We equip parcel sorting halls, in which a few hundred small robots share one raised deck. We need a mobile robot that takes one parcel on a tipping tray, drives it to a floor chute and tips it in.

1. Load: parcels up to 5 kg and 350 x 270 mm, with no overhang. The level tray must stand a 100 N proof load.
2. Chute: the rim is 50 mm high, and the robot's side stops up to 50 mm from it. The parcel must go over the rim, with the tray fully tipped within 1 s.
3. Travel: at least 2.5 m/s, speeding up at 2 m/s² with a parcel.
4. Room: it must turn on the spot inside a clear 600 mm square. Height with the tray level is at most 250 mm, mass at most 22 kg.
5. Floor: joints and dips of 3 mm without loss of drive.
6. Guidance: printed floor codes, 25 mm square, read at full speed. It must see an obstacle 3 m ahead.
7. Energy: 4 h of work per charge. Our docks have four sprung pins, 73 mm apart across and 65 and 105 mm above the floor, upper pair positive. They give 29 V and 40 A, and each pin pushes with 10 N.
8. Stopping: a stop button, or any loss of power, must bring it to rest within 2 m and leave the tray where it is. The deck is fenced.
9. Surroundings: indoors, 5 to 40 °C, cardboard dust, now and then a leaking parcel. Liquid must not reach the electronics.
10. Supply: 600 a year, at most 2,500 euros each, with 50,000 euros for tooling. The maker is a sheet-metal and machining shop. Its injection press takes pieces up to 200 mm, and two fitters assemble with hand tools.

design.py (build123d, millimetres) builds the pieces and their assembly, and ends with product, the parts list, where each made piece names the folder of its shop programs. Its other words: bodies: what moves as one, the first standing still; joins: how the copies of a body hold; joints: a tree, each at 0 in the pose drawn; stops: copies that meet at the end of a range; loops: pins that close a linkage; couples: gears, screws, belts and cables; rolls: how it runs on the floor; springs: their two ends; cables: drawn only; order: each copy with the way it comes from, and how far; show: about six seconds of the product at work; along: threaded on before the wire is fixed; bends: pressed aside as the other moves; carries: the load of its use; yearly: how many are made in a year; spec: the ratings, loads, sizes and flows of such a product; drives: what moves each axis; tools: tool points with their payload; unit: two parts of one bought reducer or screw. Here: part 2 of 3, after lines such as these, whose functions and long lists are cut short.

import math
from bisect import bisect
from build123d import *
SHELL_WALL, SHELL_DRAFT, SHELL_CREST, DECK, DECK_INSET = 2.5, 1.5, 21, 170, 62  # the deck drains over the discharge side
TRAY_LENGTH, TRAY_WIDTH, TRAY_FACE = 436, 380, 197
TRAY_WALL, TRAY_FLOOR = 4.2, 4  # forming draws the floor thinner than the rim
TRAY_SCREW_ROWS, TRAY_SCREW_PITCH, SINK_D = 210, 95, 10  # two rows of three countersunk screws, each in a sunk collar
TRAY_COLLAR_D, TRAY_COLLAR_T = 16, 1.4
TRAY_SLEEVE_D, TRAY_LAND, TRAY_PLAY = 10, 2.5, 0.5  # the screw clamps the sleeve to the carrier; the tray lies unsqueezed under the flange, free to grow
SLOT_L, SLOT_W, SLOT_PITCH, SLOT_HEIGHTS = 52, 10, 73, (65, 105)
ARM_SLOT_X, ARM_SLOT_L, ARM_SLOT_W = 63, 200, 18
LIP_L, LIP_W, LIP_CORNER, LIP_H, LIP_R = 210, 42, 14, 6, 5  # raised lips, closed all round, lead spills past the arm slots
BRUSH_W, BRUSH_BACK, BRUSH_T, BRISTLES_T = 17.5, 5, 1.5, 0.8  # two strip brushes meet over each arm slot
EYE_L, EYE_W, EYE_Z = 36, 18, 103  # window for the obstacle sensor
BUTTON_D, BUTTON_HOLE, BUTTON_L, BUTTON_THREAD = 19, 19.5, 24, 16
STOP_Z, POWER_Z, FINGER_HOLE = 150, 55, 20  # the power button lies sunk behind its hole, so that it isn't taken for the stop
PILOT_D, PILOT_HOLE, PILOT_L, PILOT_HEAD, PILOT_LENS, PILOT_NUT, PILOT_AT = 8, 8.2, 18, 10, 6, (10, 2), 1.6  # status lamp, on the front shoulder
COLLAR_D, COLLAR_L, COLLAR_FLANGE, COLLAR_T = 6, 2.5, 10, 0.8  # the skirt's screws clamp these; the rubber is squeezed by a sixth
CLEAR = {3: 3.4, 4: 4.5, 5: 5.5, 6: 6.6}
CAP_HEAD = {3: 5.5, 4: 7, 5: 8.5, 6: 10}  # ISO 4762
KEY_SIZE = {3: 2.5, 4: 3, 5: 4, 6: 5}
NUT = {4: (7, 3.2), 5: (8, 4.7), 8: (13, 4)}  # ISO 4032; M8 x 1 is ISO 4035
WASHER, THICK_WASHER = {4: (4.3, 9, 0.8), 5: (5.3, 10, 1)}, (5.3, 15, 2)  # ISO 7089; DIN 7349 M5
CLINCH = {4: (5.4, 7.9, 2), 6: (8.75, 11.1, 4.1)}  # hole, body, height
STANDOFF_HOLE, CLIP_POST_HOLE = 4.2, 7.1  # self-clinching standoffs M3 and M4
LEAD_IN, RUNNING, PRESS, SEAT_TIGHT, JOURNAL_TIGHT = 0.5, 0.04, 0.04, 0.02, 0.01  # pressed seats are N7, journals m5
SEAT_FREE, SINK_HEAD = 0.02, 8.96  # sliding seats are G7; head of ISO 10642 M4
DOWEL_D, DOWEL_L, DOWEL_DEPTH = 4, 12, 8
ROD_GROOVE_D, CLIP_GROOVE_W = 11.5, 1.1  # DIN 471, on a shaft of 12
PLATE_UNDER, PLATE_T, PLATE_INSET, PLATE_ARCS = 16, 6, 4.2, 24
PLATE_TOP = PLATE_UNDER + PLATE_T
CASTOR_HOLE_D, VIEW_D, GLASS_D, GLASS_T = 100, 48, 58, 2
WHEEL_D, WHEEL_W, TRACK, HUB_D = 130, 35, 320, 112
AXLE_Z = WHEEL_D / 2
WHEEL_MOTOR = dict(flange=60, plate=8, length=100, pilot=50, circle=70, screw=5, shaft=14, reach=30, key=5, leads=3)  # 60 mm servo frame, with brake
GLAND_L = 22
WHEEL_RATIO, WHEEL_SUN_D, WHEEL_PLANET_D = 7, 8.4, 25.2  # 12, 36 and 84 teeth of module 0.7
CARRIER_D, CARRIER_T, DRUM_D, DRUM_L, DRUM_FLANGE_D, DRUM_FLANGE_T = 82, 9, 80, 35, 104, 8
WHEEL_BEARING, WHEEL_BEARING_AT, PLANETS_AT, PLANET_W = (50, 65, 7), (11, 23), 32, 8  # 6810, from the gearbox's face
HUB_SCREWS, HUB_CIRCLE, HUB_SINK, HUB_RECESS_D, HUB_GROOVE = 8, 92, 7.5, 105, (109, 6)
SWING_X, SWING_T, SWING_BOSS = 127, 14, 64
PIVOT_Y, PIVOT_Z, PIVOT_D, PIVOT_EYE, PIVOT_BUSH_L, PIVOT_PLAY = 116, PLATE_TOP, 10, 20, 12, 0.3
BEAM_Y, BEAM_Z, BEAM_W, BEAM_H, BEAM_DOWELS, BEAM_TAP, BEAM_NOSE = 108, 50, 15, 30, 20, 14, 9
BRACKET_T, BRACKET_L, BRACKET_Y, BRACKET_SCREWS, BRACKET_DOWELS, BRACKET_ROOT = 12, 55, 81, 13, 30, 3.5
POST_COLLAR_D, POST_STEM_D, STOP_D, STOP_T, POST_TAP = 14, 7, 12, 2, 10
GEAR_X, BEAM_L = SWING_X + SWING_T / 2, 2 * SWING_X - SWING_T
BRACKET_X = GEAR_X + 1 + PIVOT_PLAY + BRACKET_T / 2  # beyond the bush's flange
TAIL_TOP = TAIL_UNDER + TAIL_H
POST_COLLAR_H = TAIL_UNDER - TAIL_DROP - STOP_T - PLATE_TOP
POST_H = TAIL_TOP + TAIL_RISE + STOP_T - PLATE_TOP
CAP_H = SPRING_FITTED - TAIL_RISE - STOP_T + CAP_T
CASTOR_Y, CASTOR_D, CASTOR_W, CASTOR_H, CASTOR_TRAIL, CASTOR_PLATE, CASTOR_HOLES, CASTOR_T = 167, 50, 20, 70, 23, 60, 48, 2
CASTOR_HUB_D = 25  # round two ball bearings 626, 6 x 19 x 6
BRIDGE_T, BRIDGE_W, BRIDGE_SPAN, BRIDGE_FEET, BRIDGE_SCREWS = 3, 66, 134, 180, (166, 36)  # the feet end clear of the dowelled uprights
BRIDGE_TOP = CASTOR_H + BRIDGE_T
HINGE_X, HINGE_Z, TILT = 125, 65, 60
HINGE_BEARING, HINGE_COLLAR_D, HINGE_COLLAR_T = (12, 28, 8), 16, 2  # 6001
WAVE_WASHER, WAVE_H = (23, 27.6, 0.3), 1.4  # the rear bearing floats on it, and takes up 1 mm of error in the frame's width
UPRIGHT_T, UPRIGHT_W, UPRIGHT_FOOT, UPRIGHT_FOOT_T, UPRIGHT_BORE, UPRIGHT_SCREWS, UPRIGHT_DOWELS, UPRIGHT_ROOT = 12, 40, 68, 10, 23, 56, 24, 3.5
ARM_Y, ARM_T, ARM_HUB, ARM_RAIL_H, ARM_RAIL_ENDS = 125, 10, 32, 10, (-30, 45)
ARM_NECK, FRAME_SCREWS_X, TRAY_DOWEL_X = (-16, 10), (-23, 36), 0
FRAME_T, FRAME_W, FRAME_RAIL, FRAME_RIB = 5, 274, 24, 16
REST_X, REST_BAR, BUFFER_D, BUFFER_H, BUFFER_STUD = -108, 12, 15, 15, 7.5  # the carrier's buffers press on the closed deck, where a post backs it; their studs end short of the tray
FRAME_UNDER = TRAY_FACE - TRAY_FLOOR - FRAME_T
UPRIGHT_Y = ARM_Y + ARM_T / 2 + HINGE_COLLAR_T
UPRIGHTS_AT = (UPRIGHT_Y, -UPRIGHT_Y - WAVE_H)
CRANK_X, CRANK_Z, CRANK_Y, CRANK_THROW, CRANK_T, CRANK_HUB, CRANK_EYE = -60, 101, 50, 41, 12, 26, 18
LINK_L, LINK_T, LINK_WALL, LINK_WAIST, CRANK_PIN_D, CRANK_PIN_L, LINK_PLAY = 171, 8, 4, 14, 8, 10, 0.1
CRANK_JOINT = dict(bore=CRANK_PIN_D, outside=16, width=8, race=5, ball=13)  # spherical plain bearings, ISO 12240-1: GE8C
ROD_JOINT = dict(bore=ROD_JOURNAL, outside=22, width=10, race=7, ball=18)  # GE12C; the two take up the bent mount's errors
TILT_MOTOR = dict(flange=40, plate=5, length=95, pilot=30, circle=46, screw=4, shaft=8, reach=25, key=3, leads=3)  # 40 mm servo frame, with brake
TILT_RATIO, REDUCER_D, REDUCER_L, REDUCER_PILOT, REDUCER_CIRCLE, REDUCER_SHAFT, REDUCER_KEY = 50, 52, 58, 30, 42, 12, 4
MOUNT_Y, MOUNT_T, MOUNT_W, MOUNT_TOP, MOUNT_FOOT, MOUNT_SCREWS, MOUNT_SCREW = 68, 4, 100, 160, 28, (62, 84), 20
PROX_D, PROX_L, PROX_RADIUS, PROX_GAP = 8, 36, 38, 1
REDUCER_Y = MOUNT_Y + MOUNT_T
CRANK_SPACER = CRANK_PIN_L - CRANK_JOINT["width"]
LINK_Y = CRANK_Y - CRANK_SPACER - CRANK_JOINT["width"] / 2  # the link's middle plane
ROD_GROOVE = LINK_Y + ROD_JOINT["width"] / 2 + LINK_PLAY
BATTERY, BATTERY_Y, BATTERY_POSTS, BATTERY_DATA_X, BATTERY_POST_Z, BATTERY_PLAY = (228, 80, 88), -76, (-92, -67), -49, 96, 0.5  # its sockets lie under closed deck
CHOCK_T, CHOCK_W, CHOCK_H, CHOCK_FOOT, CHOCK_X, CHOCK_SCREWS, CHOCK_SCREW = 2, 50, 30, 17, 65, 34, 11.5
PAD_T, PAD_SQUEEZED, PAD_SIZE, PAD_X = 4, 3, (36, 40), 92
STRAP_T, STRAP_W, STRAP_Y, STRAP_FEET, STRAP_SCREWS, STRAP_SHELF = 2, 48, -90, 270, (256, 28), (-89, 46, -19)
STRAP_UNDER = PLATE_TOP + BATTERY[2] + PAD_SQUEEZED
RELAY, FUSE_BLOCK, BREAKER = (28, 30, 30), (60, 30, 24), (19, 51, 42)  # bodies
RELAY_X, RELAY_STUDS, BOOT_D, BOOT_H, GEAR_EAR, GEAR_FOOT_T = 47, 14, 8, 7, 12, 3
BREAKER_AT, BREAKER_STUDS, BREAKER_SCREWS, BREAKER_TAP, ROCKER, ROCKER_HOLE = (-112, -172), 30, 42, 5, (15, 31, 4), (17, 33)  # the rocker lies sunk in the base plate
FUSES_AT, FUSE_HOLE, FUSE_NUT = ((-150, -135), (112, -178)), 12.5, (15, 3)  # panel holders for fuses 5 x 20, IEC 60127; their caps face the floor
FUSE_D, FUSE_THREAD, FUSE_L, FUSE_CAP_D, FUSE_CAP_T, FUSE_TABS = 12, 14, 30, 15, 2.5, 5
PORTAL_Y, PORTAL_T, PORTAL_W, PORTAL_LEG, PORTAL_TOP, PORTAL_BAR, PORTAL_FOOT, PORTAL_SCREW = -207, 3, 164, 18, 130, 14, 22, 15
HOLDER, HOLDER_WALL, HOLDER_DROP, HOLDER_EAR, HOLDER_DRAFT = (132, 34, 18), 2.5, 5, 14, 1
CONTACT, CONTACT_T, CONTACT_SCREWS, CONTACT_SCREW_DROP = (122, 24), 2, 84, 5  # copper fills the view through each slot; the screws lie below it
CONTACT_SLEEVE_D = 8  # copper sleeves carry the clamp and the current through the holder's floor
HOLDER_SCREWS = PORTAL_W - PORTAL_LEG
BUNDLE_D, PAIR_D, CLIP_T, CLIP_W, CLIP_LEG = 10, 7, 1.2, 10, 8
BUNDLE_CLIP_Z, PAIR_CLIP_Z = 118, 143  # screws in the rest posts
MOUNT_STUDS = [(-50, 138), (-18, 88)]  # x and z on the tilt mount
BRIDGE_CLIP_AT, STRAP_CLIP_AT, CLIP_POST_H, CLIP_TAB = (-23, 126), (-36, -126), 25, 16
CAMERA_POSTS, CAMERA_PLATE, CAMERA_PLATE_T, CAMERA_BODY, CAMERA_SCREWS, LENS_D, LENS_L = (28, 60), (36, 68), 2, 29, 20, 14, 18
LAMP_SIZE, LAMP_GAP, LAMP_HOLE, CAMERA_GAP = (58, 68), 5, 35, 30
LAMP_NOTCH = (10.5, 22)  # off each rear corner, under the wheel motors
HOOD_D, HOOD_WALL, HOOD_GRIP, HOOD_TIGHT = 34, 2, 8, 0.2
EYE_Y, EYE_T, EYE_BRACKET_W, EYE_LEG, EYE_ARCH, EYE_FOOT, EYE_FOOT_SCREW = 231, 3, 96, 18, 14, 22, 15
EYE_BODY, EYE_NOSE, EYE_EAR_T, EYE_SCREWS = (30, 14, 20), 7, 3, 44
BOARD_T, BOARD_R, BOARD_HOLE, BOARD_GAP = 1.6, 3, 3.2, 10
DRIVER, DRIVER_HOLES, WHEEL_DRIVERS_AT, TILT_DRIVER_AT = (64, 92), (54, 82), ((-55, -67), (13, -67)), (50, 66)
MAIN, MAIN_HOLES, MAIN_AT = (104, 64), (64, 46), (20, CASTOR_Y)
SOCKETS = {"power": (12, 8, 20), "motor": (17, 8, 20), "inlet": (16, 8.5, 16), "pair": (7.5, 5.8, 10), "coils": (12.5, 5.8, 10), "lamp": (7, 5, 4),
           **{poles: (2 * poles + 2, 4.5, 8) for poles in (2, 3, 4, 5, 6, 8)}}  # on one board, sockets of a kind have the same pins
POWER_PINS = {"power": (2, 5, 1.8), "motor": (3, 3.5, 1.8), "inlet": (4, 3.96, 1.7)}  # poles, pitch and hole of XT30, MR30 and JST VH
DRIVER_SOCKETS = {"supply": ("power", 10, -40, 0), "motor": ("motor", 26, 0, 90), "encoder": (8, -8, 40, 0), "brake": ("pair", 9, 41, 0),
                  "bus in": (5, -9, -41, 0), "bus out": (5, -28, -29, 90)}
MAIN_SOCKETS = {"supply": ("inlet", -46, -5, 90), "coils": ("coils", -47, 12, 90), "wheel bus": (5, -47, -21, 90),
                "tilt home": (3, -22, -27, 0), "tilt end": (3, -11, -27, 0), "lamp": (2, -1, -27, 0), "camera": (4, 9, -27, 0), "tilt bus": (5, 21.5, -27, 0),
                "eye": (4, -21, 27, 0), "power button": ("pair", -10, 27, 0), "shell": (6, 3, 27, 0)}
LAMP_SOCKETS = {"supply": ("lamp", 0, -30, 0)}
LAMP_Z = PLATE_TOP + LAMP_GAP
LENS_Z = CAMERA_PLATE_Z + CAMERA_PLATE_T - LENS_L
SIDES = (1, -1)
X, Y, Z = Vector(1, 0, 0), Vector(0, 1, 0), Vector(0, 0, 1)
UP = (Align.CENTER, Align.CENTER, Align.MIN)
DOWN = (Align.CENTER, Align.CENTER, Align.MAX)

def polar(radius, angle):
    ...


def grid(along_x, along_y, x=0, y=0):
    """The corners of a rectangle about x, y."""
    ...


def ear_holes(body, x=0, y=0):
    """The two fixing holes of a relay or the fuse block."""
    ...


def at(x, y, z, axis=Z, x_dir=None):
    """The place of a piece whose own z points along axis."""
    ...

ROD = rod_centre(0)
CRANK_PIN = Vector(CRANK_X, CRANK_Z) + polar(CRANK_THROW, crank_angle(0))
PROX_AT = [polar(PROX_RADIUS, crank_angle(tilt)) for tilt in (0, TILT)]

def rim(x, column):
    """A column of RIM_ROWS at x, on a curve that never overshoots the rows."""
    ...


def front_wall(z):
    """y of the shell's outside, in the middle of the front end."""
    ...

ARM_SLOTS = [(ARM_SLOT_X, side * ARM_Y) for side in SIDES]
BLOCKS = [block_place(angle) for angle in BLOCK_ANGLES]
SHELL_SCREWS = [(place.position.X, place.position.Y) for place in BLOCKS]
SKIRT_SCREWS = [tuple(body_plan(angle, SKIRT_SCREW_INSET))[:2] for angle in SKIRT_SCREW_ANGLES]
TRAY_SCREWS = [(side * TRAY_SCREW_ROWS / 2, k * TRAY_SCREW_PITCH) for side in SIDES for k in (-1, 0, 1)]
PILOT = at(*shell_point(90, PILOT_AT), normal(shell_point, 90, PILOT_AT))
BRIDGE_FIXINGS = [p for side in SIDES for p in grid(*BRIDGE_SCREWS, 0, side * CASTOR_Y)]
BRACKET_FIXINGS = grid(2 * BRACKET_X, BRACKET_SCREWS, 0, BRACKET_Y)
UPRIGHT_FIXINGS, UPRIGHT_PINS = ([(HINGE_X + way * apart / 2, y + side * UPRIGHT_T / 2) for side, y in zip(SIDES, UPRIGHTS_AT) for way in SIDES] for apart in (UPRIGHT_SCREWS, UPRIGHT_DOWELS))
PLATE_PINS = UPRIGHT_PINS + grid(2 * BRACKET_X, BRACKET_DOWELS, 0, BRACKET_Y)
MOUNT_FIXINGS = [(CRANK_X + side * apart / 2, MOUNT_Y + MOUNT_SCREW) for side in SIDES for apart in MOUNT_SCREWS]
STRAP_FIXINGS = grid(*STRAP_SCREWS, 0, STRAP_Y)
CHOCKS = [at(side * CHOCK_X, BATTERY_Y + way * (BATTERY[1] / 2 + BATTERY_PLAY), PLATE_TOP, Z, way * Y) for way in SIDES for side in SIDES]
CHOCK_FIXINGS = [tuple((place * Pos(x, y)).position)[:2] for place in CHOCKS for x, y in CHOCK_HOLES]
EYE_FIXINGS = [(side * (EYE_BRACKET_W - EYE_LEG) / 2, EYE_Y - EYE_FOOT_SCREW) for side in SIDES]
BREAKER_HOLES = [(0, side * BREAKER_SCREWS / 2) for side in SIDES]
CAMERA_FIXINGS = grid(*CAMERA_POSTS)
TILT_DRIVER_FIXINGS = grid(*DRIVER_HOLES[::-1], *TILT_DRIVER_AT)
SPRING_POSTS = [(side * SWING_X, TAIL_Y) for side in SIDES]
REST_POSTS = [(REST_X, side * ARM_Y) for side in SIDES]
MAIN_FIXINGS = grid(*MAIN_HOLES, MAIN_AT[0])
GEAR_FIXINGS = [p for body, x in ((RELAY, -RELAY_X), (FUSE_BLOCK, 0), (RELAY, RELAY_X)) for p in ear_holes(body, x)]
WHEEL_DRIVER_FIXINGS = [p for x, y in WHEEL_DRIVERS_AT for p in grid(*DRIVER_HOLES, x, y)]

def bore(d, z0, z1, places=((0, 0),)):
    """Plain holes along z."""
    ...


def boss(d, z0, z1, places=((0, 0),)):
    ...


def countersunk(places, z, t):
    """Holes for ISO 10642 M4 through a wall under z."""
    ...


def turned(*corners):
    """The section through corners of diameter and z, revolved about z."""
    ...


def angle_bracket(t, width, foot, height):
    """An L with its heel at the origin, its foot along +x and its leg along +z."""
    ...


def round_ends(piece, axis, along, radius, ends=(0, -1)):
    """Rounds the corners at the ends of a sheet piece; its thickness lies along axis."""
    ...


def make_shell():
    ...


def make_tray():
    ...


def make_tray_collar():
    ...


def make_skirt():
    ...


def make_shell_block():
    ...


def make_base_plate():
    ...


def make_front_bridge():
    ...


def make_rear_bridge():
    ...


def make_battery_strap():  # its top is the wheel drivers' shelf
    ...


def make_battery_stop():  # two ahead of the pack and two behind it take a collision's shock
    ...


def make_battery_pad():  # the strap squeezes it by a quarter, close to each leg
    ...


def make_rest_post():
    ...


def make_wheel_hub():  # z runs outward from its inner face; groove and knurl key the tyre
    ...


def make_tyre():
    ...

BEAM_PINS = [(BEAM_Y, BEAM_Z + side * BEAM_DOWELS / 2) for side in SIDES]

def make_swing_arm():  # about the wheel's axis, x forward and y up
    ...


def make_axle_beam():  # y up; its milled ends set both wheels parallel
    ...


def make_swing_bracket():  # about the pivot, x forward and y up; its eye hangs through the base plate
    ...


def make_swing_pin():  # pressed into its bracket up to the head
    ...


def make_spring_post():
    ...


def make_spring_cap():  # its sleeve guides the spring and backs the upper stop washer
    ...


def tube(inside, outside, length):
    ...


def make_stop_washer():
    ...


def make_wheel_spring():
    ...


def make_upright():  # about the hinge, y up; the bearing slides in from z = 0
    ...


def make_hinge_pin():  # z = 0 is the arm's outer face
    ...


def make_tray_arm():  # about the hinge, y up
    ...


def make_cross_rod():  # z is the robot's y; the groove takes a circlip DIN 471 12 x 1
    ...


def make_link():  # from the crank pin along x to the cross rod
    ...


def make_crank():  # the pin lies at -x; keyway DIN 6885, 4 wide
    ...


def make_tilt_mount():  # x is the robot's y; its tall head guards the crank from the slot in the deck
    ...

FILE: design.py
FRAME_SCREWS = [(x, side * ARM_Y) for x in FRAME_SCREWS_X for side in SIDES]
TRAY_DOWELS = [(TRAY_DOWEL_X, side * ARM_Y) for side in SIDES]


def make_tray_carrier():
    length = TRAY_SCREW_ROWS + FRAME_RIB
    window = ((length - 3 * FRAME_RIB) / 2, (FRAME_W - 2 * FRAME_RAIL - FRAME_RIB) / 2)
    with BuildPart() as carrier:
        with BuildSketch():
            RectangleRounded(length, FRAME_W, 12)
            with GridLocations(window[0] + FRAME_RIB, window[1] + FRAME_RIB, 2, 2):
                RectangleRounded(*window, 10, mode=Mode.SUBTRACT)
        extrude(amount=FRAME_T)
        bore(4, 0, FRAME_T, TRAY_SCREWS + REST_POSTS)
        countersunk(FRAME_SCREWS, FRAME_T, FRAME_T)
        bore(DOWEL_D + 0.2, 0, FRAME_T, TRAY_DOWELS)
    return carrier.part


# Charging contacts and sensor brackets


def make_charging_portal():  # x is the robot's -y
    height = PORTAL_TOP - PLATE_TOP
    with BuildPart() as portal:
        add(angle_bracket(PORTAL_T, PORTAL_W, PORTAL_FOOT, height))
        round_ends(portal, Axis.X, Axis.Z, 6, ends=(-1,))
        with BuildSketch(Plane.YZ):
            RectangleRounded(PORTAL_W - 2 * PORTAL_LEG, 2 * (height - PORTAL_BAR), 6)
        extrude(amount=PORTAL_FOOT, mode=Mode.SUBTRACT)
        round_ends(portal, Axis.Z, Axis.X, 3, ends=(-1,))
        with BuildSketch(Plane.YZ):
            with Locations(*[(side * HOLDER_SCREWS / 2, z - HOLDER_DROP - PLATE_TOP) for side in SIDES for z in SLOT_HEIGHTS]):
                Circle(CLINCH[4][0] / 2)
        extrude(amount=PORTAL_T, mode=Mode.SUBTRACT)
        bore(CLEAR[4], 0, PORTAL_T, [(PORTAL_SCREW, side * HOLDER_SCREWS / 2) for side in SIDES])
    return portal.part


CONTACT_HOLES = [(side * CONTACT_SCREWS / 2, -CONTACT_SCREW_DROP) for side in SIDES]


def make_contact_holder():  # a trough that opens to +z, y up
    length, height, depth = HOLDER
    with BuildPart() as holder:
        with BuildSketch():
            RectangleRounded(length, height, 4)
        extrude(amount=depth, taper=HOLDER_DRAFT)
        with BuildSketch():
            SlotCenterToCenter(HOLDER_SCREWS, HOLDER_EAR)
        extrude(amount=HOLDER_WALL, taper=HOLDER_DRAFT)
        with BuildSketch(Plane.XY.offset(depth)):
            RectangleRounded(length - 2 * HOLDER_WALL, height - 2 * HOLDER_WALL, 1.5)
        extrude(amount=HOLDER_WALL - depth, taper=HOLDER_DRAFT, mode=Mode.SUBTRACT)
        fillet(holder.faces().filter_by(Plane.XY).group_by(Axis.Z)[1].sort_by(SortBy.AREA)[-1].edges(), 1)
        bore(CLEAR[4], 0, HOLDER_WALL, [(side * HOLDER_SCREWS / 2, 0) for side in SIDES])
        bore(CONTACT_SLEEVE_D + 0.3, 0, HOLDER_WALL, CONTACT_HOLES)
    return holder.part


def make_charging_contact():  # the charger's sprung pins butt on its face
    return square_plate(CONTACT, CONTACT_T, CONTACT_HOLES, CLEAR[5])


def make_sensor_bracket():  # x is the robot's -y; the castor swings under its arch
    with BuildPart() as bracket:
        add(angle_bracket(EYE_T, EYE_BRACKET_W, EYE_FOOT, EYE_Z + EYE_W - PLATE_TOP))
        round_ends(bracket, Axis.X, Axis.Z, 16, ends=(-1,))
        with BuildSketch(Plane.YZ):
            RectangleRounded(EYE_BRACKET_W - 2 * EYE_LEG, 2 * EYE_ARCH, 5)
            with Locations((0, POWER_Z - PLATE_TOP)):
                Circle(BUTTON_HOLE / 2)
            with Locations((0, EYE_Z - PLATE_TOP)):
                SlotOverall(EYE_BODY[0] + 1, EYE_BODY[1] + 1)
                with Locations(*[(side * EYE_SCREWS / 2, 0) for side in SIDES]):
                    Circle(CLINCH[4][0] / 2)
        extrude(amount=EYE_FOOT, mode=Mode.SUBTRACT)
        round_ends(bracket, Axis.Z, Axis.X, 3, ends=(-1,))
        bore(CLEAR[4], 0, EYE_T, [(EYE_FOOT_SCREW, x) for x, _ in EYE_FIXINGS])
    return bracket.part


def make_lens_hood():  # stands on the window and grips the lens: neither the lamp's glare nor dust gets between them
    neck, grip = LENS_Z - PLATE_TOP, LENS_D - HOOD_TIGHT
    return turned((HOOD_D - 2 * HOOD_WALL, 0), (HOOD_D, 0), (grip + 2 * HOOD_WALL, neck), (grip + 2 * HOOD_WALL, neck + HOOD_GRIP),
                  (grip + 2 * LEAD_IN, neck + HOOD_GRIP), (grip, neck + HOOD_GRIP - LEAD_IN), (grip, neck))


def square_plate(size, t, holes, hole_d, middle=0):
    with BuildPart() as plate:
        with BuildSketch():
            RectangleRounded(*size, BOARD_R)
        extrude(amount=t)
        bore(hole_d, 0, t, holes)
        if middle:
            bore(middle, 0, t)
    return plate.part


def make_camera_plate():
    return square_plate(CAMERA_PLATE, CAMERA_PLATE_T, CAMERA_FIXINGS + grid(CAMERA_SCREWS, CAMERA_SCREWS), CLEAR[3], LENS_D + 0.3)


def make_lamp_board():  # it faces down, so +y is the robot's rear; the dropped wheel motors need the room of its corners there
    with BuildPart() as board:
        add(square_plate(LAMP_SIZE, BOARD_T, CAMERA_FIXINGS, BOARD_HOLE, LAMP_HOLE))
        with BuildSketch():
            with Locations(*[(side * LAMP_SIZE[0] / 2, LAMP_SIZE[1] / 2) for side in SIDES]):
                RectangleRounded(2 * LAMP_NOTCH[0], 2 * LAMP_NOTCH[1], BOARD_R)
        extrude(amount=BOARD_T, mode=Mode.SUBTRACT)
    return board.part


def power_board(size, holes, sockets):
    """A board with the holes for its screws and for the pins of its power sockets."""
    with BuildPart() as board:
        add(square_plate(size, BOARD_T, grid(*holes), BOARD_HOLE))
        for kind, x, y, turn in sockets.values():
            if kind in POWER_PINS:
                poles, pitch, d = POWER_PINS[kind]
                with Locations(Location((x, y, 0), turn)):
                    with GridLocations(pitch, 0, poles, 1):
                        Cylinder(d / 2, BOARD_T, align=UP, mode=Mode.SUBTRACT)
    return board.part


def make_main_board():
    return power_board(MAIN, MAIN_HOLES, MAIN_SOCKETS)


def make_servo_driver():
    return power_board(DRIVER, DRIVER_HOLES, DRIVER_SOCKETS)


# Bought drives


def motor_glands(m):
    """The rear ends of a servo motor's glands for power, brake and encoder."""
    return [(((m["leads"] - 1) / 2 - k) * m["flange"] / 5, m["flange"] / 2 + 5, 10 - m["length"]) for k in range(m["leads"])]


def make_servo_case(m):
    """Its flange faces +z at z = 0; encoder and brake lie under the rear cap."""
    size, length = m["flange"], m["length"]
    with BuildPart() as case:
        with BuildSketch():
            RectangleRounded(size, size, size / 15)
        extrude(amount=-length)
        with BuildSketch(Plane.XY.offset(-m["plate"])):
            with PolarLocations(m["circle"] / 2 + 5, 4, 45):
                SlotCenterToCenter(10, CAP_HEAD[m["screw"]] + 1.5)
        extrude(amount=-length, mode=Mode.SUBTRACT)
        with BuildSketch(Plane.XY.offset(-0.75 * length)):  # seam of the encoder's cap
            Rectangle(size + 2, size + 2)
            Rectangle(size - 1.5, size - 1.5, mode=Mode.SUBTRACT)
        extrude(amount=1, mode=Mode.SUBTRACT)
        boss(m["pilot"], 0, 3)
        with PolarLocations(m["circle"] / 2, 4, 45):
            Hole(CLEAR[m["screw"]] / 2)
        with Locations(*motor_glands(m)):
            Box(size / 6, 12, GLAND_L, align=UP)
        bore(m["shaft"] + 0.2, 4 - length, 3)
        bore(size / 2 + 1, -0.7 * length, -m["plate"] - 2)
    return case.part


def keyed(d, key, z0, z1, mode=Mode.ADD):
    """A shaft, or its socket, with a parallel key at +x."""
    with Locations((0, 0, z0)):
        Cylinder(d / 2, z1 - z0, align=UP, mode=mode)
        Box(d / 2 + 0.375 * key, key, z1 - z0, align=(Align.MIN, Align.CENTER, Align.MIN), mode=mode)


def make_servo_rotor(m):
    with BuildPart() as rotor:
        boss(m["shaft"], 5 - m["length"], m["reach"])
        boss(m["flange"] / 2, 0.2 - 0.7 * m["length"], -m["plate"] - 2.2)
        keyed(m["shaft"], m["key"], 8, m["reach"])
    return rotor.part


PLANET_PLACES = [tuple(polar((WHEEL_SUN_D + WHEEL_PLANET_D) / 2, angle))[:2] for angle in (90, 210, 330)]
SUN_SOCKET = WHEEL_MOTOR["reach"] - SWING_T


def make_gearbox_carrier():
    """The standing part of the wheel's gearbox, with its three planets; z = 0 is its mounting face."""
    with BuildPart() as carrier:
        boss(WHEEL_MOTOR["pilot"], -4, 0)
        boss(CARRIER_D, 0, CARRIER_T)
        boss(WHEEL_BEARING[0] + 5, CARRIER_T, WHEEL_BEARING_AT[0])
        boss(WHEEL_BEARING[0], 0, PLANETS_AT - 1)
        boss(8, 0, PLANETS_AT, PLANET_PLACES)
        boss(WHEEL_PLANET_D - 0.4, PLANETS_AT, PLANETS_AT + PLANET_W, PLANET_PLACES)
        bore(20, -4, 0)
        bore(24.2, -2.2, SUN_SOCKET + 4.2)
        bore(WHEEL_SUN_D + 0.2, 0, PLANETS_AT)
        with PolarLocations(WHEEL_MOTOR["circle"] / 2, 4, 45):
            Hole(5 / 2)
    return carrier.part


def make_gearbox_sun():
    with BuildPart() as sun:
        boss(24, -2, SUN_SOCKET + 4)
        boss(WHEEL_SUN_D, 0, PLANETS_AT + PLANET_W)
        keyed(WHEEL_MOTOR["shaft"], WHEEL_MOTOR["key"], -4, SUN_SOCKET + 1, Mode.SUBTRACT)
    return sun.part


def make_gearbox_drum():
    """The turning ring gear, with the flange for the hub."""
    start, (near, far), (_, seat, width) = CARRIER_T + 1, WHEEL_BEARING_AT, WHEEL_BEARING
    with BuildPart() as drum:
        boss(DRUM_FLANGE_D, start, start + DRUM_FLANGE_T)
        boss(DRUM_D - RUNNING, start, start + DRUM_L)
        chamfer(drum.edges().sort_by(Axis.Z)[-1], 1)
        bore(WHEEL_SUN_D + 2 * WHEEL_PLANET_D, start, PLANETS_AT + PLANET_W + 1)
        bore(seat, start, near + width)
        bore(seat, far, far + width)
        with PolarLocations(HUB_CIRCLE / 2, HUB_SCREWS):
            Hole(4 / 2)
    return drum.part


def make_inner_ring(bearing):
    d, outside, width = bearing
    return tube(d, d + 0.32 * (outside - d), width)


def make_outer_ring(bearing):
    d, outside, width = bearing
    return tube(d + 0.32 * (outside - d) + 0.1, outside, width)


def make_joint_ball(joint):
    with BuildPart() as ball:
        Sphere(joint["ball"] / 2)
        Cylinder(joint["ball"], joint["width"], mode=Mode.INTERSECT)
        Hole(joint["bore"] / 2)
    return ball.part


def make_joint_race(joint):
    with BuildPart() as race:
        Cylinder(joint["outside"] / 2, joint["race"])
        Sphere((joint["ball"] + RUNNING) / 2, mode=Mode.SUBTRACT)
    return race.part


REDUCER_SCREWS = [tuple(polar(REDUCER_CIRCLE / 2, 45 + 90 * k))[:2] for k in range(4)]
TILT_MOTOR_SCREWS = [tuple(polar(TILT_MOTOR["circle"] / 2, 45 + 90 * k))[:2] for k in range(4)]


def make_reducer_case():
    """The tilt gearbox: its output face is z = 0, the motor sits at its far end."""
    with BuildPart() as case:
        boss(REDUCER_D, -REDUCER_L, 0)
        with BuildSketch(Plane.XY.offset(-REDUCER_L)):
            RectangleRounded(REDUCER_D, REDUCER_D, 12)
        extrude(amount=16)
        boss(REDUCER_PILOT, 0, 2)
        bore(TILT_MOTOR["pilot"], -REDUCER_L, 4 - REDUCER_L)
        bore(12, -REDUCER_L, 6 - REDUCER_L)
        bore(16.2, 5.8 - REDUCER_L, -REDUCER_L / 2)
        bore(28.2, -REDUCER_L / 2, -14)
        bore(REDUCER_SHAFT + 0.2, -14, 2)
        bore(4, -10, 0, REDUCER_SCREWS)
        bore(4, -REDUCER_L, 10 - REDUCER_L, TILT_MOTOR_SCREWS)
    return case.part


def make_reducer_input():
    with BuildPart() as sleeve:
        boss(16, 6 - REDUCER_L, -REDUCER_L / 2 - 0.2)
        keyed(TILT_MOTOR["shaft"], TILT_MOTOR["key"], 6 - REDUCER_L, TILT_MOTOR["reach"] + 1 - REDUCER_L, Mode.SUBTRACT)
    return sleeve.part


def make_reducer_output():
    end = REDUCER_Y - CRANK_Y
    with BuildPart() as shaft:
        boss(28, 0.2 - REDUCER_L / 2, -14.2)
        boss(REDUCER_SHAFT, -15, end)
        keyed(REDUCER_SHAFT, REDUCER_KEY, end - CRANK_T - 2, end)
    return shaft.part


def make_castor_plate():
    with BuildPart() as plate:
        with BuildSketch():
            RectangleRounded(CASTOR_PLATE, CASTOR_PLATE, 5)
        extrude(amount=-CASTOR_T)
        bore(6.2, -CASTOR_T, 0, grid(CASTOR_HOLES, CASTOR_HOLES))
        add(turned((0, -2), (29, -2), (37, -5.8), (8, -5.8), (8, -12.2), (11.6, -12.2), (7.2, -14), (0, -14)))  # upper race and king pin
    return plate.part


def make_castor_fork():
    top, axle, hub = -10, CASTOR_D / 2 - CASTOR_H, CASTOR_W + 5
    with BuildPart() as fork:
        with BuildSketch(Plane.XZ):
            Polygon((20, top), (-20, top), (-CASTOR_TRAIL - 7.8, axle), (-CASTOR_TRAIL + 6, axle - 5), (20, top - 8), align=None)
            with Locations((-CASTOR_TRAIL, axle)):
                Circle(8)
        extrude(amount=hub / 2 + CASTOR_T, both=True)
        with Locations((0, 0, top - CASTOR_T)):
            Box(2 * CASTOR_D, hub, CASTOR_H, align=DOWN, mode=Mode.SUBTRACT)
        with Locations((0, 0, top)):  # lower race
            Cone(20, 18.4, 4, align=UP)
        bore(8.2, top - CASTOR_T, 0)
        with Locations(at(-CASTOR_TRAIL, 0, axle, Y)):
            Cylinder(3, hub + 8)
    return fork.part


def make_castor_wheel():  # its bearings and their spacers are drawn as part of the hub
    with BuildPart() as wheel:
        Cylinder(CASTOR_D / 2, CASTOR_W)
        fillet(wheel.edges().filter_by(GeomType.CIRCLE), 3)
        with Locations((0, 0, CASTOR_W / 2), (0, 0, -CASTOR_W / 2)):
            Cylinder(CASTOR_D / 3, 0.6 * CASTOR_W, mode=Mode.SUBTRACT)
        Cylinder(CASTOR_HUB_D / 2, CASTOR_W)
        Cylinder(7.4, CASTOR_W + 4.6)
        Hole(3.1)
    return wheel.part


# Bought electrics


def make_battery():
    length, width, height = BATTERY
    with BuildPart() as battery:
        Box(length, width, height, align=UP)
        fillet(battery.edges(), 4)
        with Locations(*[at(x, -width / 2, BATTERY_POST_Z - PLATE_TOP, -Y) for x in BATTERY_POSTS]):  # keyed power sockets
            Box(14, 14, 5, align=UP)
        with Locations(at(BATTERY_DATA_X, -width / 2, BATTERY_POST_Z - PLATE_TOP, -Y)):  # CAN socket
            Box(12, 6, 5, align=UP)
    return battery.part


def switchgear(body, terminals):
    """A moulded body with two fixing ears and a cover; an insulating boot sits on each terminal."""
    width, length, height = body
    with BuildPart() as unit:
        with BuildSketch():
            RectangleRounded(min(width, RELAY[0]), length + 2 * GEAR_EAR, 5)
        extrude(amount=GEAR_FOOT_T)
        with BuildSketch():
            RectangleRounded(width - 1, length - 1, 2)
        extrude(amount=height)
        with BuildSketch(Plane.XY.offset(height)):
            RectangleRounded(width, length, 2.5)
        extrude(amount=-height / 3)
        bore(CLEAR[4], 0, GEAR_FOOT_T, ear_holes(body))
        boss(BOOT_D, height, height + BOOT_H, terminals)
    return unit.part


RELAY_TERMINALS, COIL_PLUG = [(side * RELAY_STUDS / 2, -7) for side in SIDES], (0, 8)
BREAKER_TERMINALS, FUSE_TERMINALS = ([(0, side * apart / 2) for side in SIDES] for apart in (BREAKER_STUDS, FUSE_TABS))
BRANCH_TERMINALS = [(9 * (k - 2.5), 8) for k in range(6)]  # plus and minus of the tilt, left and right driver
FEED_TERMINALS = [(11 * (k - 2), -8) for k in range(5)]  # feed, precharge, and minus of battery, logic and charger


def make_relay():
    with BuildPart() as relay:
        add(switchgear(RELAY, RELAY_TERMINALS))
        with Locations((*COIL_PLUG, RELAY[2])):
            Box(12, 7, BOOT_H, align=UP)
    return relay.part


def make_main_switch():
    """A circuit breaker; z = 0 is the face that bears on the panel."""
    with BuildPart() as switch:
        with BuildSketch():
            RectangleRounded(*BREAKER[:2], 1)
        extrude(amount=BREAKER[2])
        with BuildSketch():
            RectangleRounded(*ROCKER[:2], 2)
        extrude(amount=-ROCKER[2])
        bore(3, 0, BREAKER_TAP, BREAKER_HOLES)
        boss(BOOT_D, BREAKER[2], BREAKER[2] + BOOT_H, BREAKER_TERMINALS)
    return switch.part


def make_logic_fuse_holder():
    """z = 0 is the panel's face; an insulated receptacle sits on each tab."""
    with BuildPart() as holder:
        boss(FUSE_CAP_D, -FUSE_CAP_T, 0)
        boss(FUSE_D, 0, FUSE_THREAD)
        boss(FUSE_D - 1.5, 0, FUSE_L)
        with Locations(*[(x, y, FUSE_L) for x, y in FUSE_TERMINALS]):
            Box(5, 4, BOOT_H, align=UP)
        with Locations((0, 0, -FUSE_CAP_T)):  # coin slot
            Box(FUSE_D - 3, 1.6, 1.2, align=UP, mode=Mode.SUBTRACT)
    return holder.part


def make_distribution_block():
    return switchgear(FUSE_BLOCK, BRANCH_TERMINALS + FEED_TERMINALS)


def make_camera():
    """z = 0 is the face that carries the lens."""
    with BuildPart() as camera:
        Box(CAMERA_BODY, CAMERA_BODY, CAMERA_BODY, align=UP)
        chamfer(camera.edges().filter_by(Axis.Z), 1.5)
        boss(LENS_D, -LENS_L, 0)
        bore(LENS_D - 4, -LENS_L, 1 - LENS_L)
        bore(3, 0, 6, grid(CAMERA_SCREWS, CAMERA_SCREWS))
        with Locations(at(0, CAMERA_BODY / 2, 10, Y)):
            Cylinder(4, 5, align=UP)
    return camera.part


def make_camera_window():
    with BuildPart() as glass:
        boss(GLASS_D, 0, GLASS_T)
    return glass.part


def make_obstacle_sensor():
    """z = 0 is the face of its ears."""
    length, height, depth = EYE_BODY
    with BuildPart() as sensor:
        with BuildSketch():
            SlotCenterToCenter(EYE_SCREWS, 10)
        extrude(amount=-EYE_EAR_T)
        with BuildSketch(Plane.XY.offset(EYE_NOSE)):
            SlotOverall(length, height)
        extrude(amount=-depth)
        bore(9, EYE_NOSE - 1, EYE_NOSE, [(side * 7, 0) for side in SIDES])
        bore(CLEAR[4], -EYE_EAR_T, 0, [(side * EYE_SCREWS / 2, 0) for side in SIDES])
    return sensor.part


def make_proximity_sensor():
    return turned((0, 0), (PROX_D, 0), (PROX_D, PROX_L - 4), (5, PROX_L - 4), (5, PROX_L), (0, PROX_L))


def make_push_button():
    """z = 0 is the panel's face."""
    return turned((0, -BUTTON_L), (14, -BUTTON_L), (14, -BUTTON_THREAD), (BUTTON_D, -BUTTON_THREAD), (BUTTON_D, 0), (22, 0), (22, 0.8), (19, 2), (15, 2), (15, 1.4), (14, 1.4), (14, 2), (0, 2))


def make_status_lamp():
    """z = 0 is the panel's face."""
    with BuildPart() as lamp:
        boss(PILOT_D, -PILOT_L, 0)
        boss(PILOT_HEAD, 0, 1)
        boss(PILOT_LENS, 0, 2.5)
        fillet(lamp.edges().sort_by(Axis.Z)[-1], 1.2)
    return lamp.part


def make_socket(kind):
    """A board's keyed socket with its plug."""
    length, width, height = SOCKETS[kind]
    with BuildPart() as socket:
        Box(length, width, 0.7 * height, align=UP)
        Box(length - 1.5, width - 1.2, height, align=UP)
        with Locations((0, width / 2, 0.4 * height)):  # latch
            Box(length / 3, 1, 0.5 * height, align=UP)
    return socket.part


# Standard parts


def hexagon(across, z0, z1, mode=Mode.ADD):
    with BuildPart() as prism:
        with BuildSketch(Plane.XY.offset(z0)):
            RegularPolygon(across / 2, 6, major_radius=False)
        extrude(amount=z1 - z0)
    add(prism.part, mode=mode)


def make_cap_screw(d, length):  # ISO 4762
    with BuildPart() as screw:
        add(turned((0, -length), (0.8 * d, -length), (d, 0.1 * d - length), (d, 0), (CAP_HEAD[d], 0), (CAP_HEAD[d], 0.9 * d), (CAP_HEAD[d] - 0.2 * d, d), (0, d)))
        hexagon(KEY_SIZE[d], 0.45 * d, d, Mode.SUBTRACT)
    return screw.part


def make_button_screw(d, length):  # ISO 7380
    head, high = {4: (7.6, 2.2), 5: (9.5, 2.75), 6: (10.5, 3.3)}[d]
    with BuildPart() as screw:
        add(turned((0, -length), (0.8 * d, -length), (d, 0.1 * d - length), (d, 0), (head, 0), (head, 0.15 * high), (0.8 * head, 0.65 * high), (0.5 * head, high), (0, high)))
        hexagon(KEY_SIZE[d - 1], 0.4 * high, high, Mode.SUBTRACT)
    return screw.part


def make_countersunk_screw(length):  # ISO 10642 M4
    with BuildPart() as screw:
        add(turned((0, -length), (3.2, -length), (4, 0.4 - length), (4, (4 - SINK_HEAD) / 2), (SINK_HEAD, 0), (0, 0)))
        hexagon(KEY_SIZE[3], -1.8, 0, Mode.SUBTRACT)
    return screw.part


def make_wave_washer():  # at its working height; it is 3.4 high when free
    inside, outside, t = WAVE_WASHER
    wave = lambda d: Edge.make_spline([polar(d / 2, angle) + Z * (WAVE_H - t) * (1 + polar(1, 3 * angle).X) / 2 for angle in range(0, 360, 10)], periodic=True)
    with BuildPart() as washer:
        extrude(Face.make_surface_from_curves(wave(inside), wave(outside)), amount=t, dir=Z)
    return washer.part


def make_set_screw():  # ISO 4026 M4 x 5
    with BuildPart() as screw:
        add(turned((0, -5), (3.1, -5), (4, -4.5), (4, 0), (0, 0)))
        hexagon(2, -2, 0, Mode.SUBTRACT)
    return screw.part


def make_shoulder_screw():  # ISO 7379 8 x 10, M6
    d, top = CRANK_PIN_D - RUNNING, CRANK_PIN_L + 5.5
    with BuildPart() as screw:
        add(turned((0, -11), (5, -11), (6, -10.5), (6, -2.6), (4.6, -2.6), (4.6, 0), (d, 0), (d, CRANK_PIN_L), (13, CRANK_PIN_L), (13, top - 0.5), (12, top), (0, top)))
        hexagon(4, top - 3.3, top, Mode.SUBTRACT)
    return screw.part


def make_nut(d, across, height):
    with BuildPart() as nut:
        hexagon(across, 0, height)
        bore(d, 0, height)
    return nut.part


def make_clinch_nut(d):
    hole, body, height = CLINCH[d]
    return turned((d, -0.9), (hole, -0.9), (hole, 0), (body, 0), (body, height), (d, height))


PILLARS = {"Short standoff": (BOARD_GAP, 6, 7), "Lamp standoff": (LAMP_GAP, 6, 4), "Long standoff": (CAMERA_GAP, 5, 7)}


def make_hexagon_standoff(length, stud, depth):  # M3, male and female
    with BuildPart() as standoff:
        hexagon(5.5, 0, length)
        boss(3, -stud, 0)
        bore(3, length - depth, length)
    return standoff.part


def make_collar():
    """A flanged spacer; z = 0 is the flange's inner face."""
    return turned((CLEAR[4], -COLLAR_T), (COLLAR_FLANGE, -COLLAR_T), (COLLAR_FLANGE, 0), (COLLAR_D, 0), (COLLAR_D, COLLAR_L), (CLEAR[4], COLLAR_L))


def make_insert():  # heat-set, M4 x 8; its knurl is left off
    return turned((4, -8), (5, -8), (5, 0), (4, 0))


def make_clinch_stud():  # M4 x 12
    return turned((0, 0), (4, 0), (4, 12), (0, 12))


def make_dowel():  # ISO 2338
    return turned((0, 0), (DOWEL_D - 0.8, 0), (DOWEL_D, 0.4), (DOWEL_D, DOWEL_L - 0.4), (DOWEL_D - 0.8, DOWEL_L), (0, DOWEL_L))


def make_flanged_bush(d, flange, length):
    """The flange's underside is z = 0."""
    return turned((d, 1), (flange, 1), (flange, 0), (d + 2, 0), (d + 2, 1.6 - length), (d + 1.6, 1 - length), (d, 1 - length))


def make_circlip(groove):  # DIN 471, 1 thick
    r = groove / 2
    with BuildPart() as clip:
        with BuildSketch():
            with Locations((0, 0.4)):
                Circle(r + 1.4)
            with Locations((0, -r - 0.5)):
                RectangleRounded(9, 4, 1.5)
            Circle(r, mode=Mode.SUBTRACT)
            Rectangle(2.6, 2 * r, align=(Align.CENTER, Align.MAX), mode=Mode.SUBTRACT)
            with Locations(*[(side * 2.9, -r - 1) for side in SIDES]):
                Circle(0.75, mode=Mode.SUBTRACT)
        extrude(amount=1)
    return clip.part


def make_buffer():
    return turned((0, -BUFFER_STUD), (4, -BUFFER_STUD), (4, 0), (BUFFER_D, 0), (BUFFER_D, BUFFER_H - 1), (BUFFER_D - 2, BUFFER_H), (0, BUFFER_H))


def make_slot_brush():  # the bristles are drawn as one sheet
    """Its bristles point to -y and end over the slot's middle; they are drawn parted round the arm's neck."""
    back, front = ARM_NECK
    with BuildPart() as brush:
        Box(ARM_SLOT_L, BRUSH_W, BRISTLES_T, align=(Align.CENTER, Align.MIN, Align.CENTER))
        with Locations((0, BRUSH_W - BRUSH_BACK / 2)):
            Box(ARM_SLOT_L, BRUSH_BACK, BRUSH_T)
        with Locations(((back + front) / 2 + 1 - ARM_SLOT_X, 0)):
            Box(front - back + 4, ARM_T, BRUSH_T, mode=Mode.SUBTRACT)
    return brush.part


def clip_eye(d):
    """The middle of the loop of a clip for a bundle of this diameter."""
    return Vector(-CLIP_LEG - d / 2, 0, CLIP_T + d / 2)


def make_cable_clip(d):
    """A P-clip on z = 0: the screw stands at the origin, the cables run along y."""
    x, _, z = clip_eye(d)
    with BuildPart() as clip:
        with BuildSketch(Plane.XZ):
            with Locations((x, z)):
                Circle(d / 2 + CLIP_T)
            with Locations((x, 0)):
                Rectangle(CLIP_W / 2 - x, 2 * CLIP_T, align=(Align.MIN, Align.MIN))
            with Locations((x, z)):
                Circle(d / 2, mode=Mode.SUBTRACT)
        extrude(amount=CLIP_W / 2, both=True)
        bore(4.4, 0, 2 * CLIP_T)
    return clip.part


# Places of the copies; pairs are right, then left, or front, then rear
WHEEL_MOTORS = [at(side * (GEAR_X - SWING_T), 0, AXLE_Z, side * X, side * Y) for side in SIDES]
GEARBOXES = [place * Pos(0, 0, SWING_T) for place in WHEEL_MOTORS]
WHEELS = [at(side * (TRACK - WHEEL_W) / 2, 0, AXLE_Z, side * X, side * Y) for side in SIDES]
CASTORS = [at(0, side * CASTOR_Y, CASTOR_H, Z, Y) for side in SIDES]
REDUCER = at(CRANK_X, REDUCER_Y, CRANK_Z, -Y)
TILT_MOTOR_PLACE = REDUCER * Pos(0, 0, -REDUCER_L)

CRANK_BACK = -Vector(CRANK_PIN.X - CRANK_X, 0, CRANK_PIN.Y - CRANK_Z).normalized()
CRANK = at(CRANK_X, CRANK_Y, CRANK_Z, Y, CRANK_BACK)
HOLDERS = [at(0, PORTAL_Y - PORTAL_T, z - HOLDER_DROP, -Y) for z in SLOT_HEIGHTS]
DRIVERS = [*(at(x, y, STRAP_UNDER + BOARD_GAP) for x, y in WHEEL_DRIVERS_AT[::-1]), at(*TILT_DRIVER_AT, PLATE_TOP + BOARD_GAP, Z, Y)]
MAIN_BOARD = at(*MAIN_AT, CASTOR_H + BOARD_GAP + 2)
LAMP_BOARD = at(0, 0, LAMP_Z + BOARD_T, -Z)
RELAYS = [at(-side * RELAY_X, -CASTOR_Y, BRIDGE_TOP) for side in SIDES]
BUS = at(0, -CASTOR_Y, BRIDGE_TOP)
MAIN_SWITCH = at(*BREAKER_AT, PLATE_TOP)
FUSES = [at(x, y, PLATE_UNDER) for x, y in FUSES_AT]
POWER_BUTTON = at(0, EYE_Y, POWER_Z, Y)
STOP_BUTTON = at(0, front_wall(STOP_Z), STOP_Z, Vector(0, 1, math.tan(math.radians(SHELL_DRAFT))).normalized())
EYE = at(0, EYE_Y - EYE_T, EYE_Z, Y)
CRANK_EYE_AT, ROD_EYE_AT = (at(p.X, LINK_Y, p.Y, Y) for p in (CRANK_PIN, ROD))
PROXES = [at(CRANK_X + p.X, CRANK_Y + CRANK_T + PROX_GAP, CRANK_Z + p.Y, Y) for p in PROX_AT]
CLIP_POSTS = [at(*BRIDGE_CLIP_AT, CASTOR_H, Z, -X), at(*STRAP_CLIP_AT, STRAP_UNDER, Z, -X)]
BUNDLE_CLIPS, PAIR_CLIPS = ([*(at(x - REST_BAR / 2, y, z, -X, -Z) for x, y in REST_POSTS), post * Pos(0, 0, CLIP_POST_H)] for z, post in zip((BUNDLE_CLIP_Z, PAIR_CLIP_Z), CLIP_POSTS))
MOUNT_CLIPS = [at(x, REDUCER_Y, z, Y, way) for (x, z), way in zip(MOUNT_STUDS, (-Z, -X))]
BOARDS = {"Main board-1": (MAIN_BOARD, MAIN_SOCKETS), "Lamp board-1": (LAMP_BOARD, LAMP_SOCKETS),
          **{f"Servo driver-{k + 1}": (place, DRIVER_SOCKETS) for k, place in enumerate(DRIVERS)}}


def socket_place(board, name):
    place, sockets = BOARDS[board]
    _, x, y, turn = sockets[name]
    return place * Location((x, y, BOARD_T), turn)


def sockets_of(kind):
    return [(board, name) for board, (_, sockets) in BOARDS.items() for name in sockets if sockets[name][0] == kind]


def on(points, z, axis=Z):
    return [at(x, y, z, axis) for x, y in points]


def each(piece, places):
    return [place * piece for place in places]


if __name__ == "__main__":
    hub_circle, motor_circle = PolarLocations(HUB_CIRCLE / 2, HUB_SCREWS).locations, PolarLocations(WHEEL_MOTOR["circle"] / 2, 4, 45).locations
    castor_holes = [p for side in SIDES for p in grid(CASTOR_HOLES, CASTOR_HOLES, 0, side * CASTOR_Y)]
    rear_holes = [(x, y - CASTOR_Y) for x, y in GEAR_FIXINGS]
    main_holes = [(x, y + CASTOR_Y) for x, y in MAIN_FIXINGS]
    ears = [holder * Pos(side * HOLDER_SCREWS / 2, 0) for holder in HOLDERS for side in SIDES]
    studs = [holder * Pos(x, y) for holder in HOLDERS for x, y in CONTACT_HOLES]
    eye_ears = [EYE * Pos(side * EYE_SCREWS / 2, 0) for side in SIDES]
    sunk, shoulder = (SINK_D - SINK_HEAD) / 2, rim(0, 2) - SHELL_WALL
    pilot_seat = SHELL_WALL + shoulder - math.sqrt(shoulder**2 - (PILOT_NUT[0] / 2) ** 2)  # the nut bridges the shoulder's hollow
    wheel_bearings = [place * Pos(0, 0, z) for place in GEARBOXES for z in WHEEL_BEARING_AT]
    hinge_bearings = [at(HINGE_X, side * UPRIGHT_Y, HINGE_Z, side * Y) for side in SIDES]
    rod_ends = [at(ROD.X, side * (ARM_Y + ARM_T / 2), ROD.Y, side * Y) for side in SIDES]
    m3x6, m4x8, m4x10, m5x10, m5x16 = (make_cap_screw(*size) for size in ((3, 6), (4, 8), (4, 10), (5, 10), (5, 16)))
    dowel, clinch_nut, button, washer = make_dowel(), make_clinch_nut(4), make_push_button(), tube(*WASHER[5])
    assembly = Compound(children=[
        Location() * make_shell(),  # Shell-1
        Location() * make_tray(),  # Tray-1
        *each(make_tray_collar(), on(TRAY_SCREWS, TRAY_FACE - TRAY_FLOOR)),  # Tray collar
        *each(make_countersunk_screw(8), on(TRAY_SCREWS, TRAY_FACE - TRAY_FLOOR + TRAY_LAND + TRAY_COLLAR_T - sunk)),  # Tray screw
        *each(make_slot_brush(), [at(x, y, DECK + LIP_H + BRUSH_T / 2, side * Z) for x, y in ARM_SLOTS for side in SIDES]),  # Slot brush
        Location() * make_skirt(),  # Skirt-1
        *each(make_shell_block(), BLOCKS),  # Shell block
        *each(make_insert(), [place * Rot(180, 0, 0) for place in BLOCKS]),  # Insert
        *each(make_button_screw(4, 14), on(SHELL_SCREWS, PLATE_UNDER, -Z)),  # Shell screw
        *each(make_collar(), on(SKIRT_SCREWS, PLATE_UNDER - COLLAR_L)),  # Skirt collar
        *each(make_button_screw(4, 8), on(SKIRT_SCREWS, PLATE_UNDER - COLLAR_L - COLLAR_T, -Z)),  # Skirt screw
        POWER_BUTTON * button,  # Power button-1
        STOP_BUTTON * button,  # Stop button-1
        *each(make_nut(BUTTON_D, 22, 3), [POWER_BUTTON * Pos(0, 0, -EYE_T - 3), STOP_BUTTON * Pos(0, 0, -SHELL_WALL - 3.03)]),  # Button nut
        PILOT * make_status_lamp(),  # Status lamp-1
        PILOT * Pos(0, 0, -pilot_seat - PILOT_NUT[1]) * make_nut(PILOT_D, *PILOT_NUT),  # Lamp nut-1
        at(0, 0, PLATE_UNDER) * make_base_plate(),  # Base plate-1
        *each(dowel, on(PLATE_PINS, PLATE_UNDER)),  # Dowel
        at(0, CASTOR_Y, PLATE_TOP) * make_front_bridge(),  # Front bridge-1
        at(0, -CASTOR_Y, PLATE_TOP) * make_rear_bridge(),  # Rear bridge-1
        *each(washer, on(BRIDGE_FIXINGS, PLATE_TOP + BRIDGE_T)),  # Bridge washer
        *each(m5x10, on(BRIDGE_FIXINGS, PLATE_TOP + BRIDGE_T + WASHER[5][2])),  # Bridge screw
        *each(make_clinch_nut(6), on(castor_holes, BRIDGE_TOP)),  # Castor nut
        *each(make_castor_plate(), CASTORS),  # Castor plate
        *each(make_castor_fork(), CASTORS),  # Castor fork
        *each(make_castor_wheel(), [place * at(-CASTOR_TRAIL, 0, CASTOR_D / 2 - CASTOR_H, Y) for place in CASTORS]),  # Castor wheel
        *each(make_button_screw(6, 10), on(castor_holes, CASTOR_H - CASTOR_T, -Z)),  # Castor screw
        *each(make_swing_bracket(), [at(side * BRACKET_X, PIVOT_Y, PIVOT_Z, X) for side in SIDES]),  # Swing bracket
        *each(m5x16, on(BRACKET_FIXINGS, PIVOT_Z + PIVOT_EYE / 2)),  # Bracket screw
        *each(make_swing_pin(), [at(side * (BRACKET_X + BRACKET_T / 2), PIVOT_Y, PIVOT_Z, -side * X) for side in SIDES]),  # Swing pin
        *each(make_swing_arm(), [at(side * SWING_X, 0, AXLE_Z, X) for side in SIDES]),  # Swing arm
        *each(make_flanged_bush(PIVOT_D, 18, PIVOT_BUSH_L), [at(side * GEAR_X, PIVOT_Y, PIVOT_Z, side * X) for side in SIDES]),  # Swing bush
        at(0, BEAM_Y, BEAM_Z, -Y) * make_axle_beam(),  # Axle beam-1
        *each(dowel, [at(side * (BEAM_L - DOWEL_L) / 2, y, z, side * X) for side in SIDES for y, z in BEAM_PINS]),  # Beam dowel
        *each(make_cap_screw(6, 25), [at(side * GEAR_X, BEAM_Y, BEAM_Z, side * X) for side in SIDES]),  # Beam screw
        *each(make_spring_post(), on(SPRING_POSTS, PLATE_TOP)),  # Spring post
        *each(make_stop_washer(), on(SPRING_POSTS, PLATE_TOP + POST_COLLAR_H) + on(SPRING_POSTS, PLATE_TOP + POST_H - STOP_T)),  # Stop washer
        *each(make_wheel_spring(), on(SPRING_POSTS, TAIL_TOP)),  # Wheel spring
        *each(make_spring_cap(), on(SPRING_POSTS, PLATE_TOP + POST_H)),  # Spring cap
        *each(make_cap_screw(4, 40), on(SPRING_POSTS, PLATE_TOP + POST_H + CAP_H)),  # Cap screw
        *each(make_button_screw(4, 16), on(SPRING_POSTS + REST_POSTS, PLATE_UNDER, -Z)),  # Post screw
        *each(make_servo_case(WHEEL_MOTOR), WHEEL_MOTORS),  # Wheel motor
        *each(make_servo_rotor(WHEEL_MOTOR), WHEEL_MOTORS),  # Wheel motor rotor
        *each(make_cap_screw(5, 30), [place * hole * at(0, 0, -WHEEL_MOTOR["plate"], -Z) for place in WHEEL_MOTORS for hole in motor_circle]),  # Motor screw
        *each(make_gearbox_carrier(), GEARBOXES),  # Gearbox carrier
        *each(make_gearbox_sun(), GEARBOXES),  # Gearbox sun
        *each(make_gearbox_drum(), GEARBOXES),  # Gearbox ring
        *each(make_inner_ring(WHEEL_BEARING), wheel_bearings),  # Wheel bearing inner
        *each(make_outer_ring(WHEEL_BEARING), wheel_bearings),  # Wheel bearing outer
        *each(make_wheel_hub(), WHEELS),  # Wheel hub
        *each(make_tyre(), WHEELS),  # Tyre
        *each(make_cap_screw(4, 25), [place * hole * Pos(0, 0, WHEEL_W - HUB_SINK) for place in WHEELS for hole in hub_circle]),  # Hub screw
        *each(make_upright(), [at(HINGE_X, y, HINGE_Z, -side * Y, side * X) for side, y in zip(SIDES, UPRIGHTS_AT)]),  # Upright
        *each(m5x16, on(UPRIGHT_FIXINGS, PLATE_TOP + UPRIGHT_FOOT_T)),  # Upright screw
        *each(make_outer_ring(HINGE_BEARING), hinge_bearings),  # Hinge bearing outer
        *each(make_inner_ring(HINGE_BEARING), hinge_bearings),  # Hinge bearing inner
        hinge_bearings[1] * Pos(0, 0, HINGE_BEARING[2]) * make_wave_washer(),  # Wave washer-1
        *each(make_hinge_pin(), [place * Pos(0, 0, -HINGE_COLLAR_T) for place in hinge_bearings]),  # Hinge pin
        *each(make_tray_arm(), [at(HINGE_X, side * ARM_Y, HINGE_Z, -Y) for side in SIDES]),  # Tray arm
        *each(dowel, on(TRAY_DOWELS, FRAME_UNDER + FRAME_T - DOWEL_L - 0.5)),  # Tray dowel
        at(ROD.X, 0, ROD.Y, Y) * make_cross_rod(),  # Cross rod-1
        *each(tube(*THICK_WASHER), rod_ends),  # Rod washer
        *each(make_cap_screw(5, 12), [place * Pos(0, 0, THICK_WASHER[2]) for place in rod_ends]),  # Rod screw
        at(ROD.X, ROD_GROOVE + 0.05, ROD.Y, Y) * make_circlip(ROD_GROOVE_D),  # Rod circlip-1
        at(CRANK_PIN.X, LINK_Y, CRANK_PIN.Y, -Y, Vector(ROD.X - CRANK_PIN.X, 0, ROD.Y - CRANK_PIN.Y)) * make_link(),  # Link-1
        ROD_EYE_AT * make_joint_race(ROD_JOINT),  # Rod joint race-1
        ROD_EYE_AT * make_joint_ball(ROD_JOINT),  # Rod joint ball-1
        CRANK_EYE_AT * make_joint_race(CRANK_JOINT),  # Crank joint race-1
        CRANK_EYE_AT * make_joint_ball(CRANK_JOINT),  # Crank joint ball-1
        at(CRANK_PIN.X, CRANK_Y, CRANK_PIN.Y, -Y) * tube(CRANK_PIN_D + 0.1, 14, CRANK_SPACER),  # Crank spacer-1
        at(CRANK_PIN.X, CRANK_Y, CRANK_PIN.Y, -Y) * make_shoulder_screw(),  # Crank pin-1
        CRANK * make_crank(),  # Crank-1
        CRANK * at(REDUCER_SHAFT / 2 + 0.375 * REDUCER_KEY + 5, 0, CRANK_T / 2, X) * make_set_screw(),  # Crank set screw-1
        at(CRANK_X, MOUNT_Y, PLATE_TOP, Z, Y) * make_tilt_mount(),  # Tilt mount-1
        *each(m5x10, on(MOUNT_FIXINGS, PLATE_TOP + MOUNT_T)),  # Mount screw
        REDUCER * make_reducer_case(),  # Tilt gearbox-1
        REDUCER * make_reducer_input(),  # Tilt gearbox input-1
        at(CRANK_X, REDUCER_Y, CRANK_Z, -Y, CRANK_BACK) * make_reducer_output(),  # Tilt gearbox output-1
        *each(m4x10, [REDUCER * Pos(x, y, MOUNT_T) for x, y in REDUCER_SCREWS]),  # Gearbox screw
        TILT_MOTOR_PLACE * make_servo_case(TILT_MOTOR),  # Tilt motor-1
        TILT_MOTOR_PLACE * make_servo_rotor(TILT_MOTOR),  # Tilt motor rotor-1
        *each(make_cap_screw(4, 12), [TILT_MOTOR_PLACE * at(x, y, -TILT_MOTOR["plate"], -Z) for x, y in TILT_MOTOR_SCREWS]),  # Tilt motor screw
        *each(make_proximity_sensor(), PROXES),  # Tilt sensor
        *each(make_nut(PROX_D, *NUT[8]), [at(CRANK_X + p.X, y, CRANK_Z + p.Y, Y) for y in (MOUNT_Y - NUT[8][1], REDUCER_Y) for p in PROX_AT]),  # Sensor nut
        *each(make_rest_post(), on(REST_POSTS, PLATE_TOP)),  # Rest post
        *each(make_buffer(), on(REST_POSTS, FRAME_UNDER - NUT[4][1], -Z)),  # Rest buffer
        *each(make_nut(4, *NUT[4]), on(REST_POSTS, FRAME_UNDER, -Z)),  # Buffer nut
        *each(tube(4, CLIP_POST_HOLE, CLIP_POST_H), CLIP_POSTS),  # Clip post
        *each(make_cable_clip(BUNDLE_D), BUNDLE_CLIPS),  # Cable clip
        *each(make_cable_clip(PAIR_D), PAIR_CLIPS + MOUNT_CLIPS),  # Supply clip
        *each(m4x8, [place * Pos(0, 0, 2 * CLIP_T) for place in BUNDLE_CLIPS + PAIR_CLIPS]),  # Clip screw
        *each(make_clinch_stud(), [place * Pos(0, 0, -MOUNT_T) for place in MOUNT_CLIPS]),  # Mount stud
        *each(make_nut(4, *NUT[4]), [place * Pos(0, 0, 2 * CLIP_T) for place in MOUNT_CLIPS]),  # Clip nut
        at(0, 0, FRAME_UNDER) * make_tray_carrier(),  # Tray carrier-1
        *each(make_countersunk_screw(12), on(FRAME_SCREWS, FRAME_UNDER + FRAME_T - sunk)),  # Carrier screw
        at(0, BATTERY_Y, PLATE_TOP) * make_battery(),  # Battery-1
        *each(make_battery_stop(), CHOCKS),  # Battery stop
        *each(m4x8, on(CHOCK_FIXINGS, PLATE_TOP + CHOCK_T)),  # Battery stop screw
        *each(make_battery_pad(), [at(side * PAD_X, STRAP_Y, STRAP_UNDER - PAD_T) for side in SIDES]),  # Battery pad
        at(0, STRAP_Y, PLATE_TOP) * make_battery_strap(),  # Battery strap-1
        *each(m4x8, on(STRAP_FIXINGS, PLATE_TOP + STRAP_T)),  # Strap screw
        *each(tube(3, STANDOFF_HOLE, BOARD_GAP), on(WHEEL_DRIVER_FIXINGS, STRAP_UNDER)),  # Strap standoff
        *each(tube(3, STANDOFF_HOLE, BOARD_GAP + 2), on(main_holes, CASTOR_H)),  # Bridge standoff
        *each(make_hexagon_standoff(*PILLARS["Short standoff"]), on(TILT_DRIVER_FIXINGS, PLATE_TOP)),  # Short standoff
        *each(make_hexagon_standoff(*PILLARS["Lamp standoff"]), on(CAMERA_FIXINGS, PLATE_TOP)),  # Lamp standoff
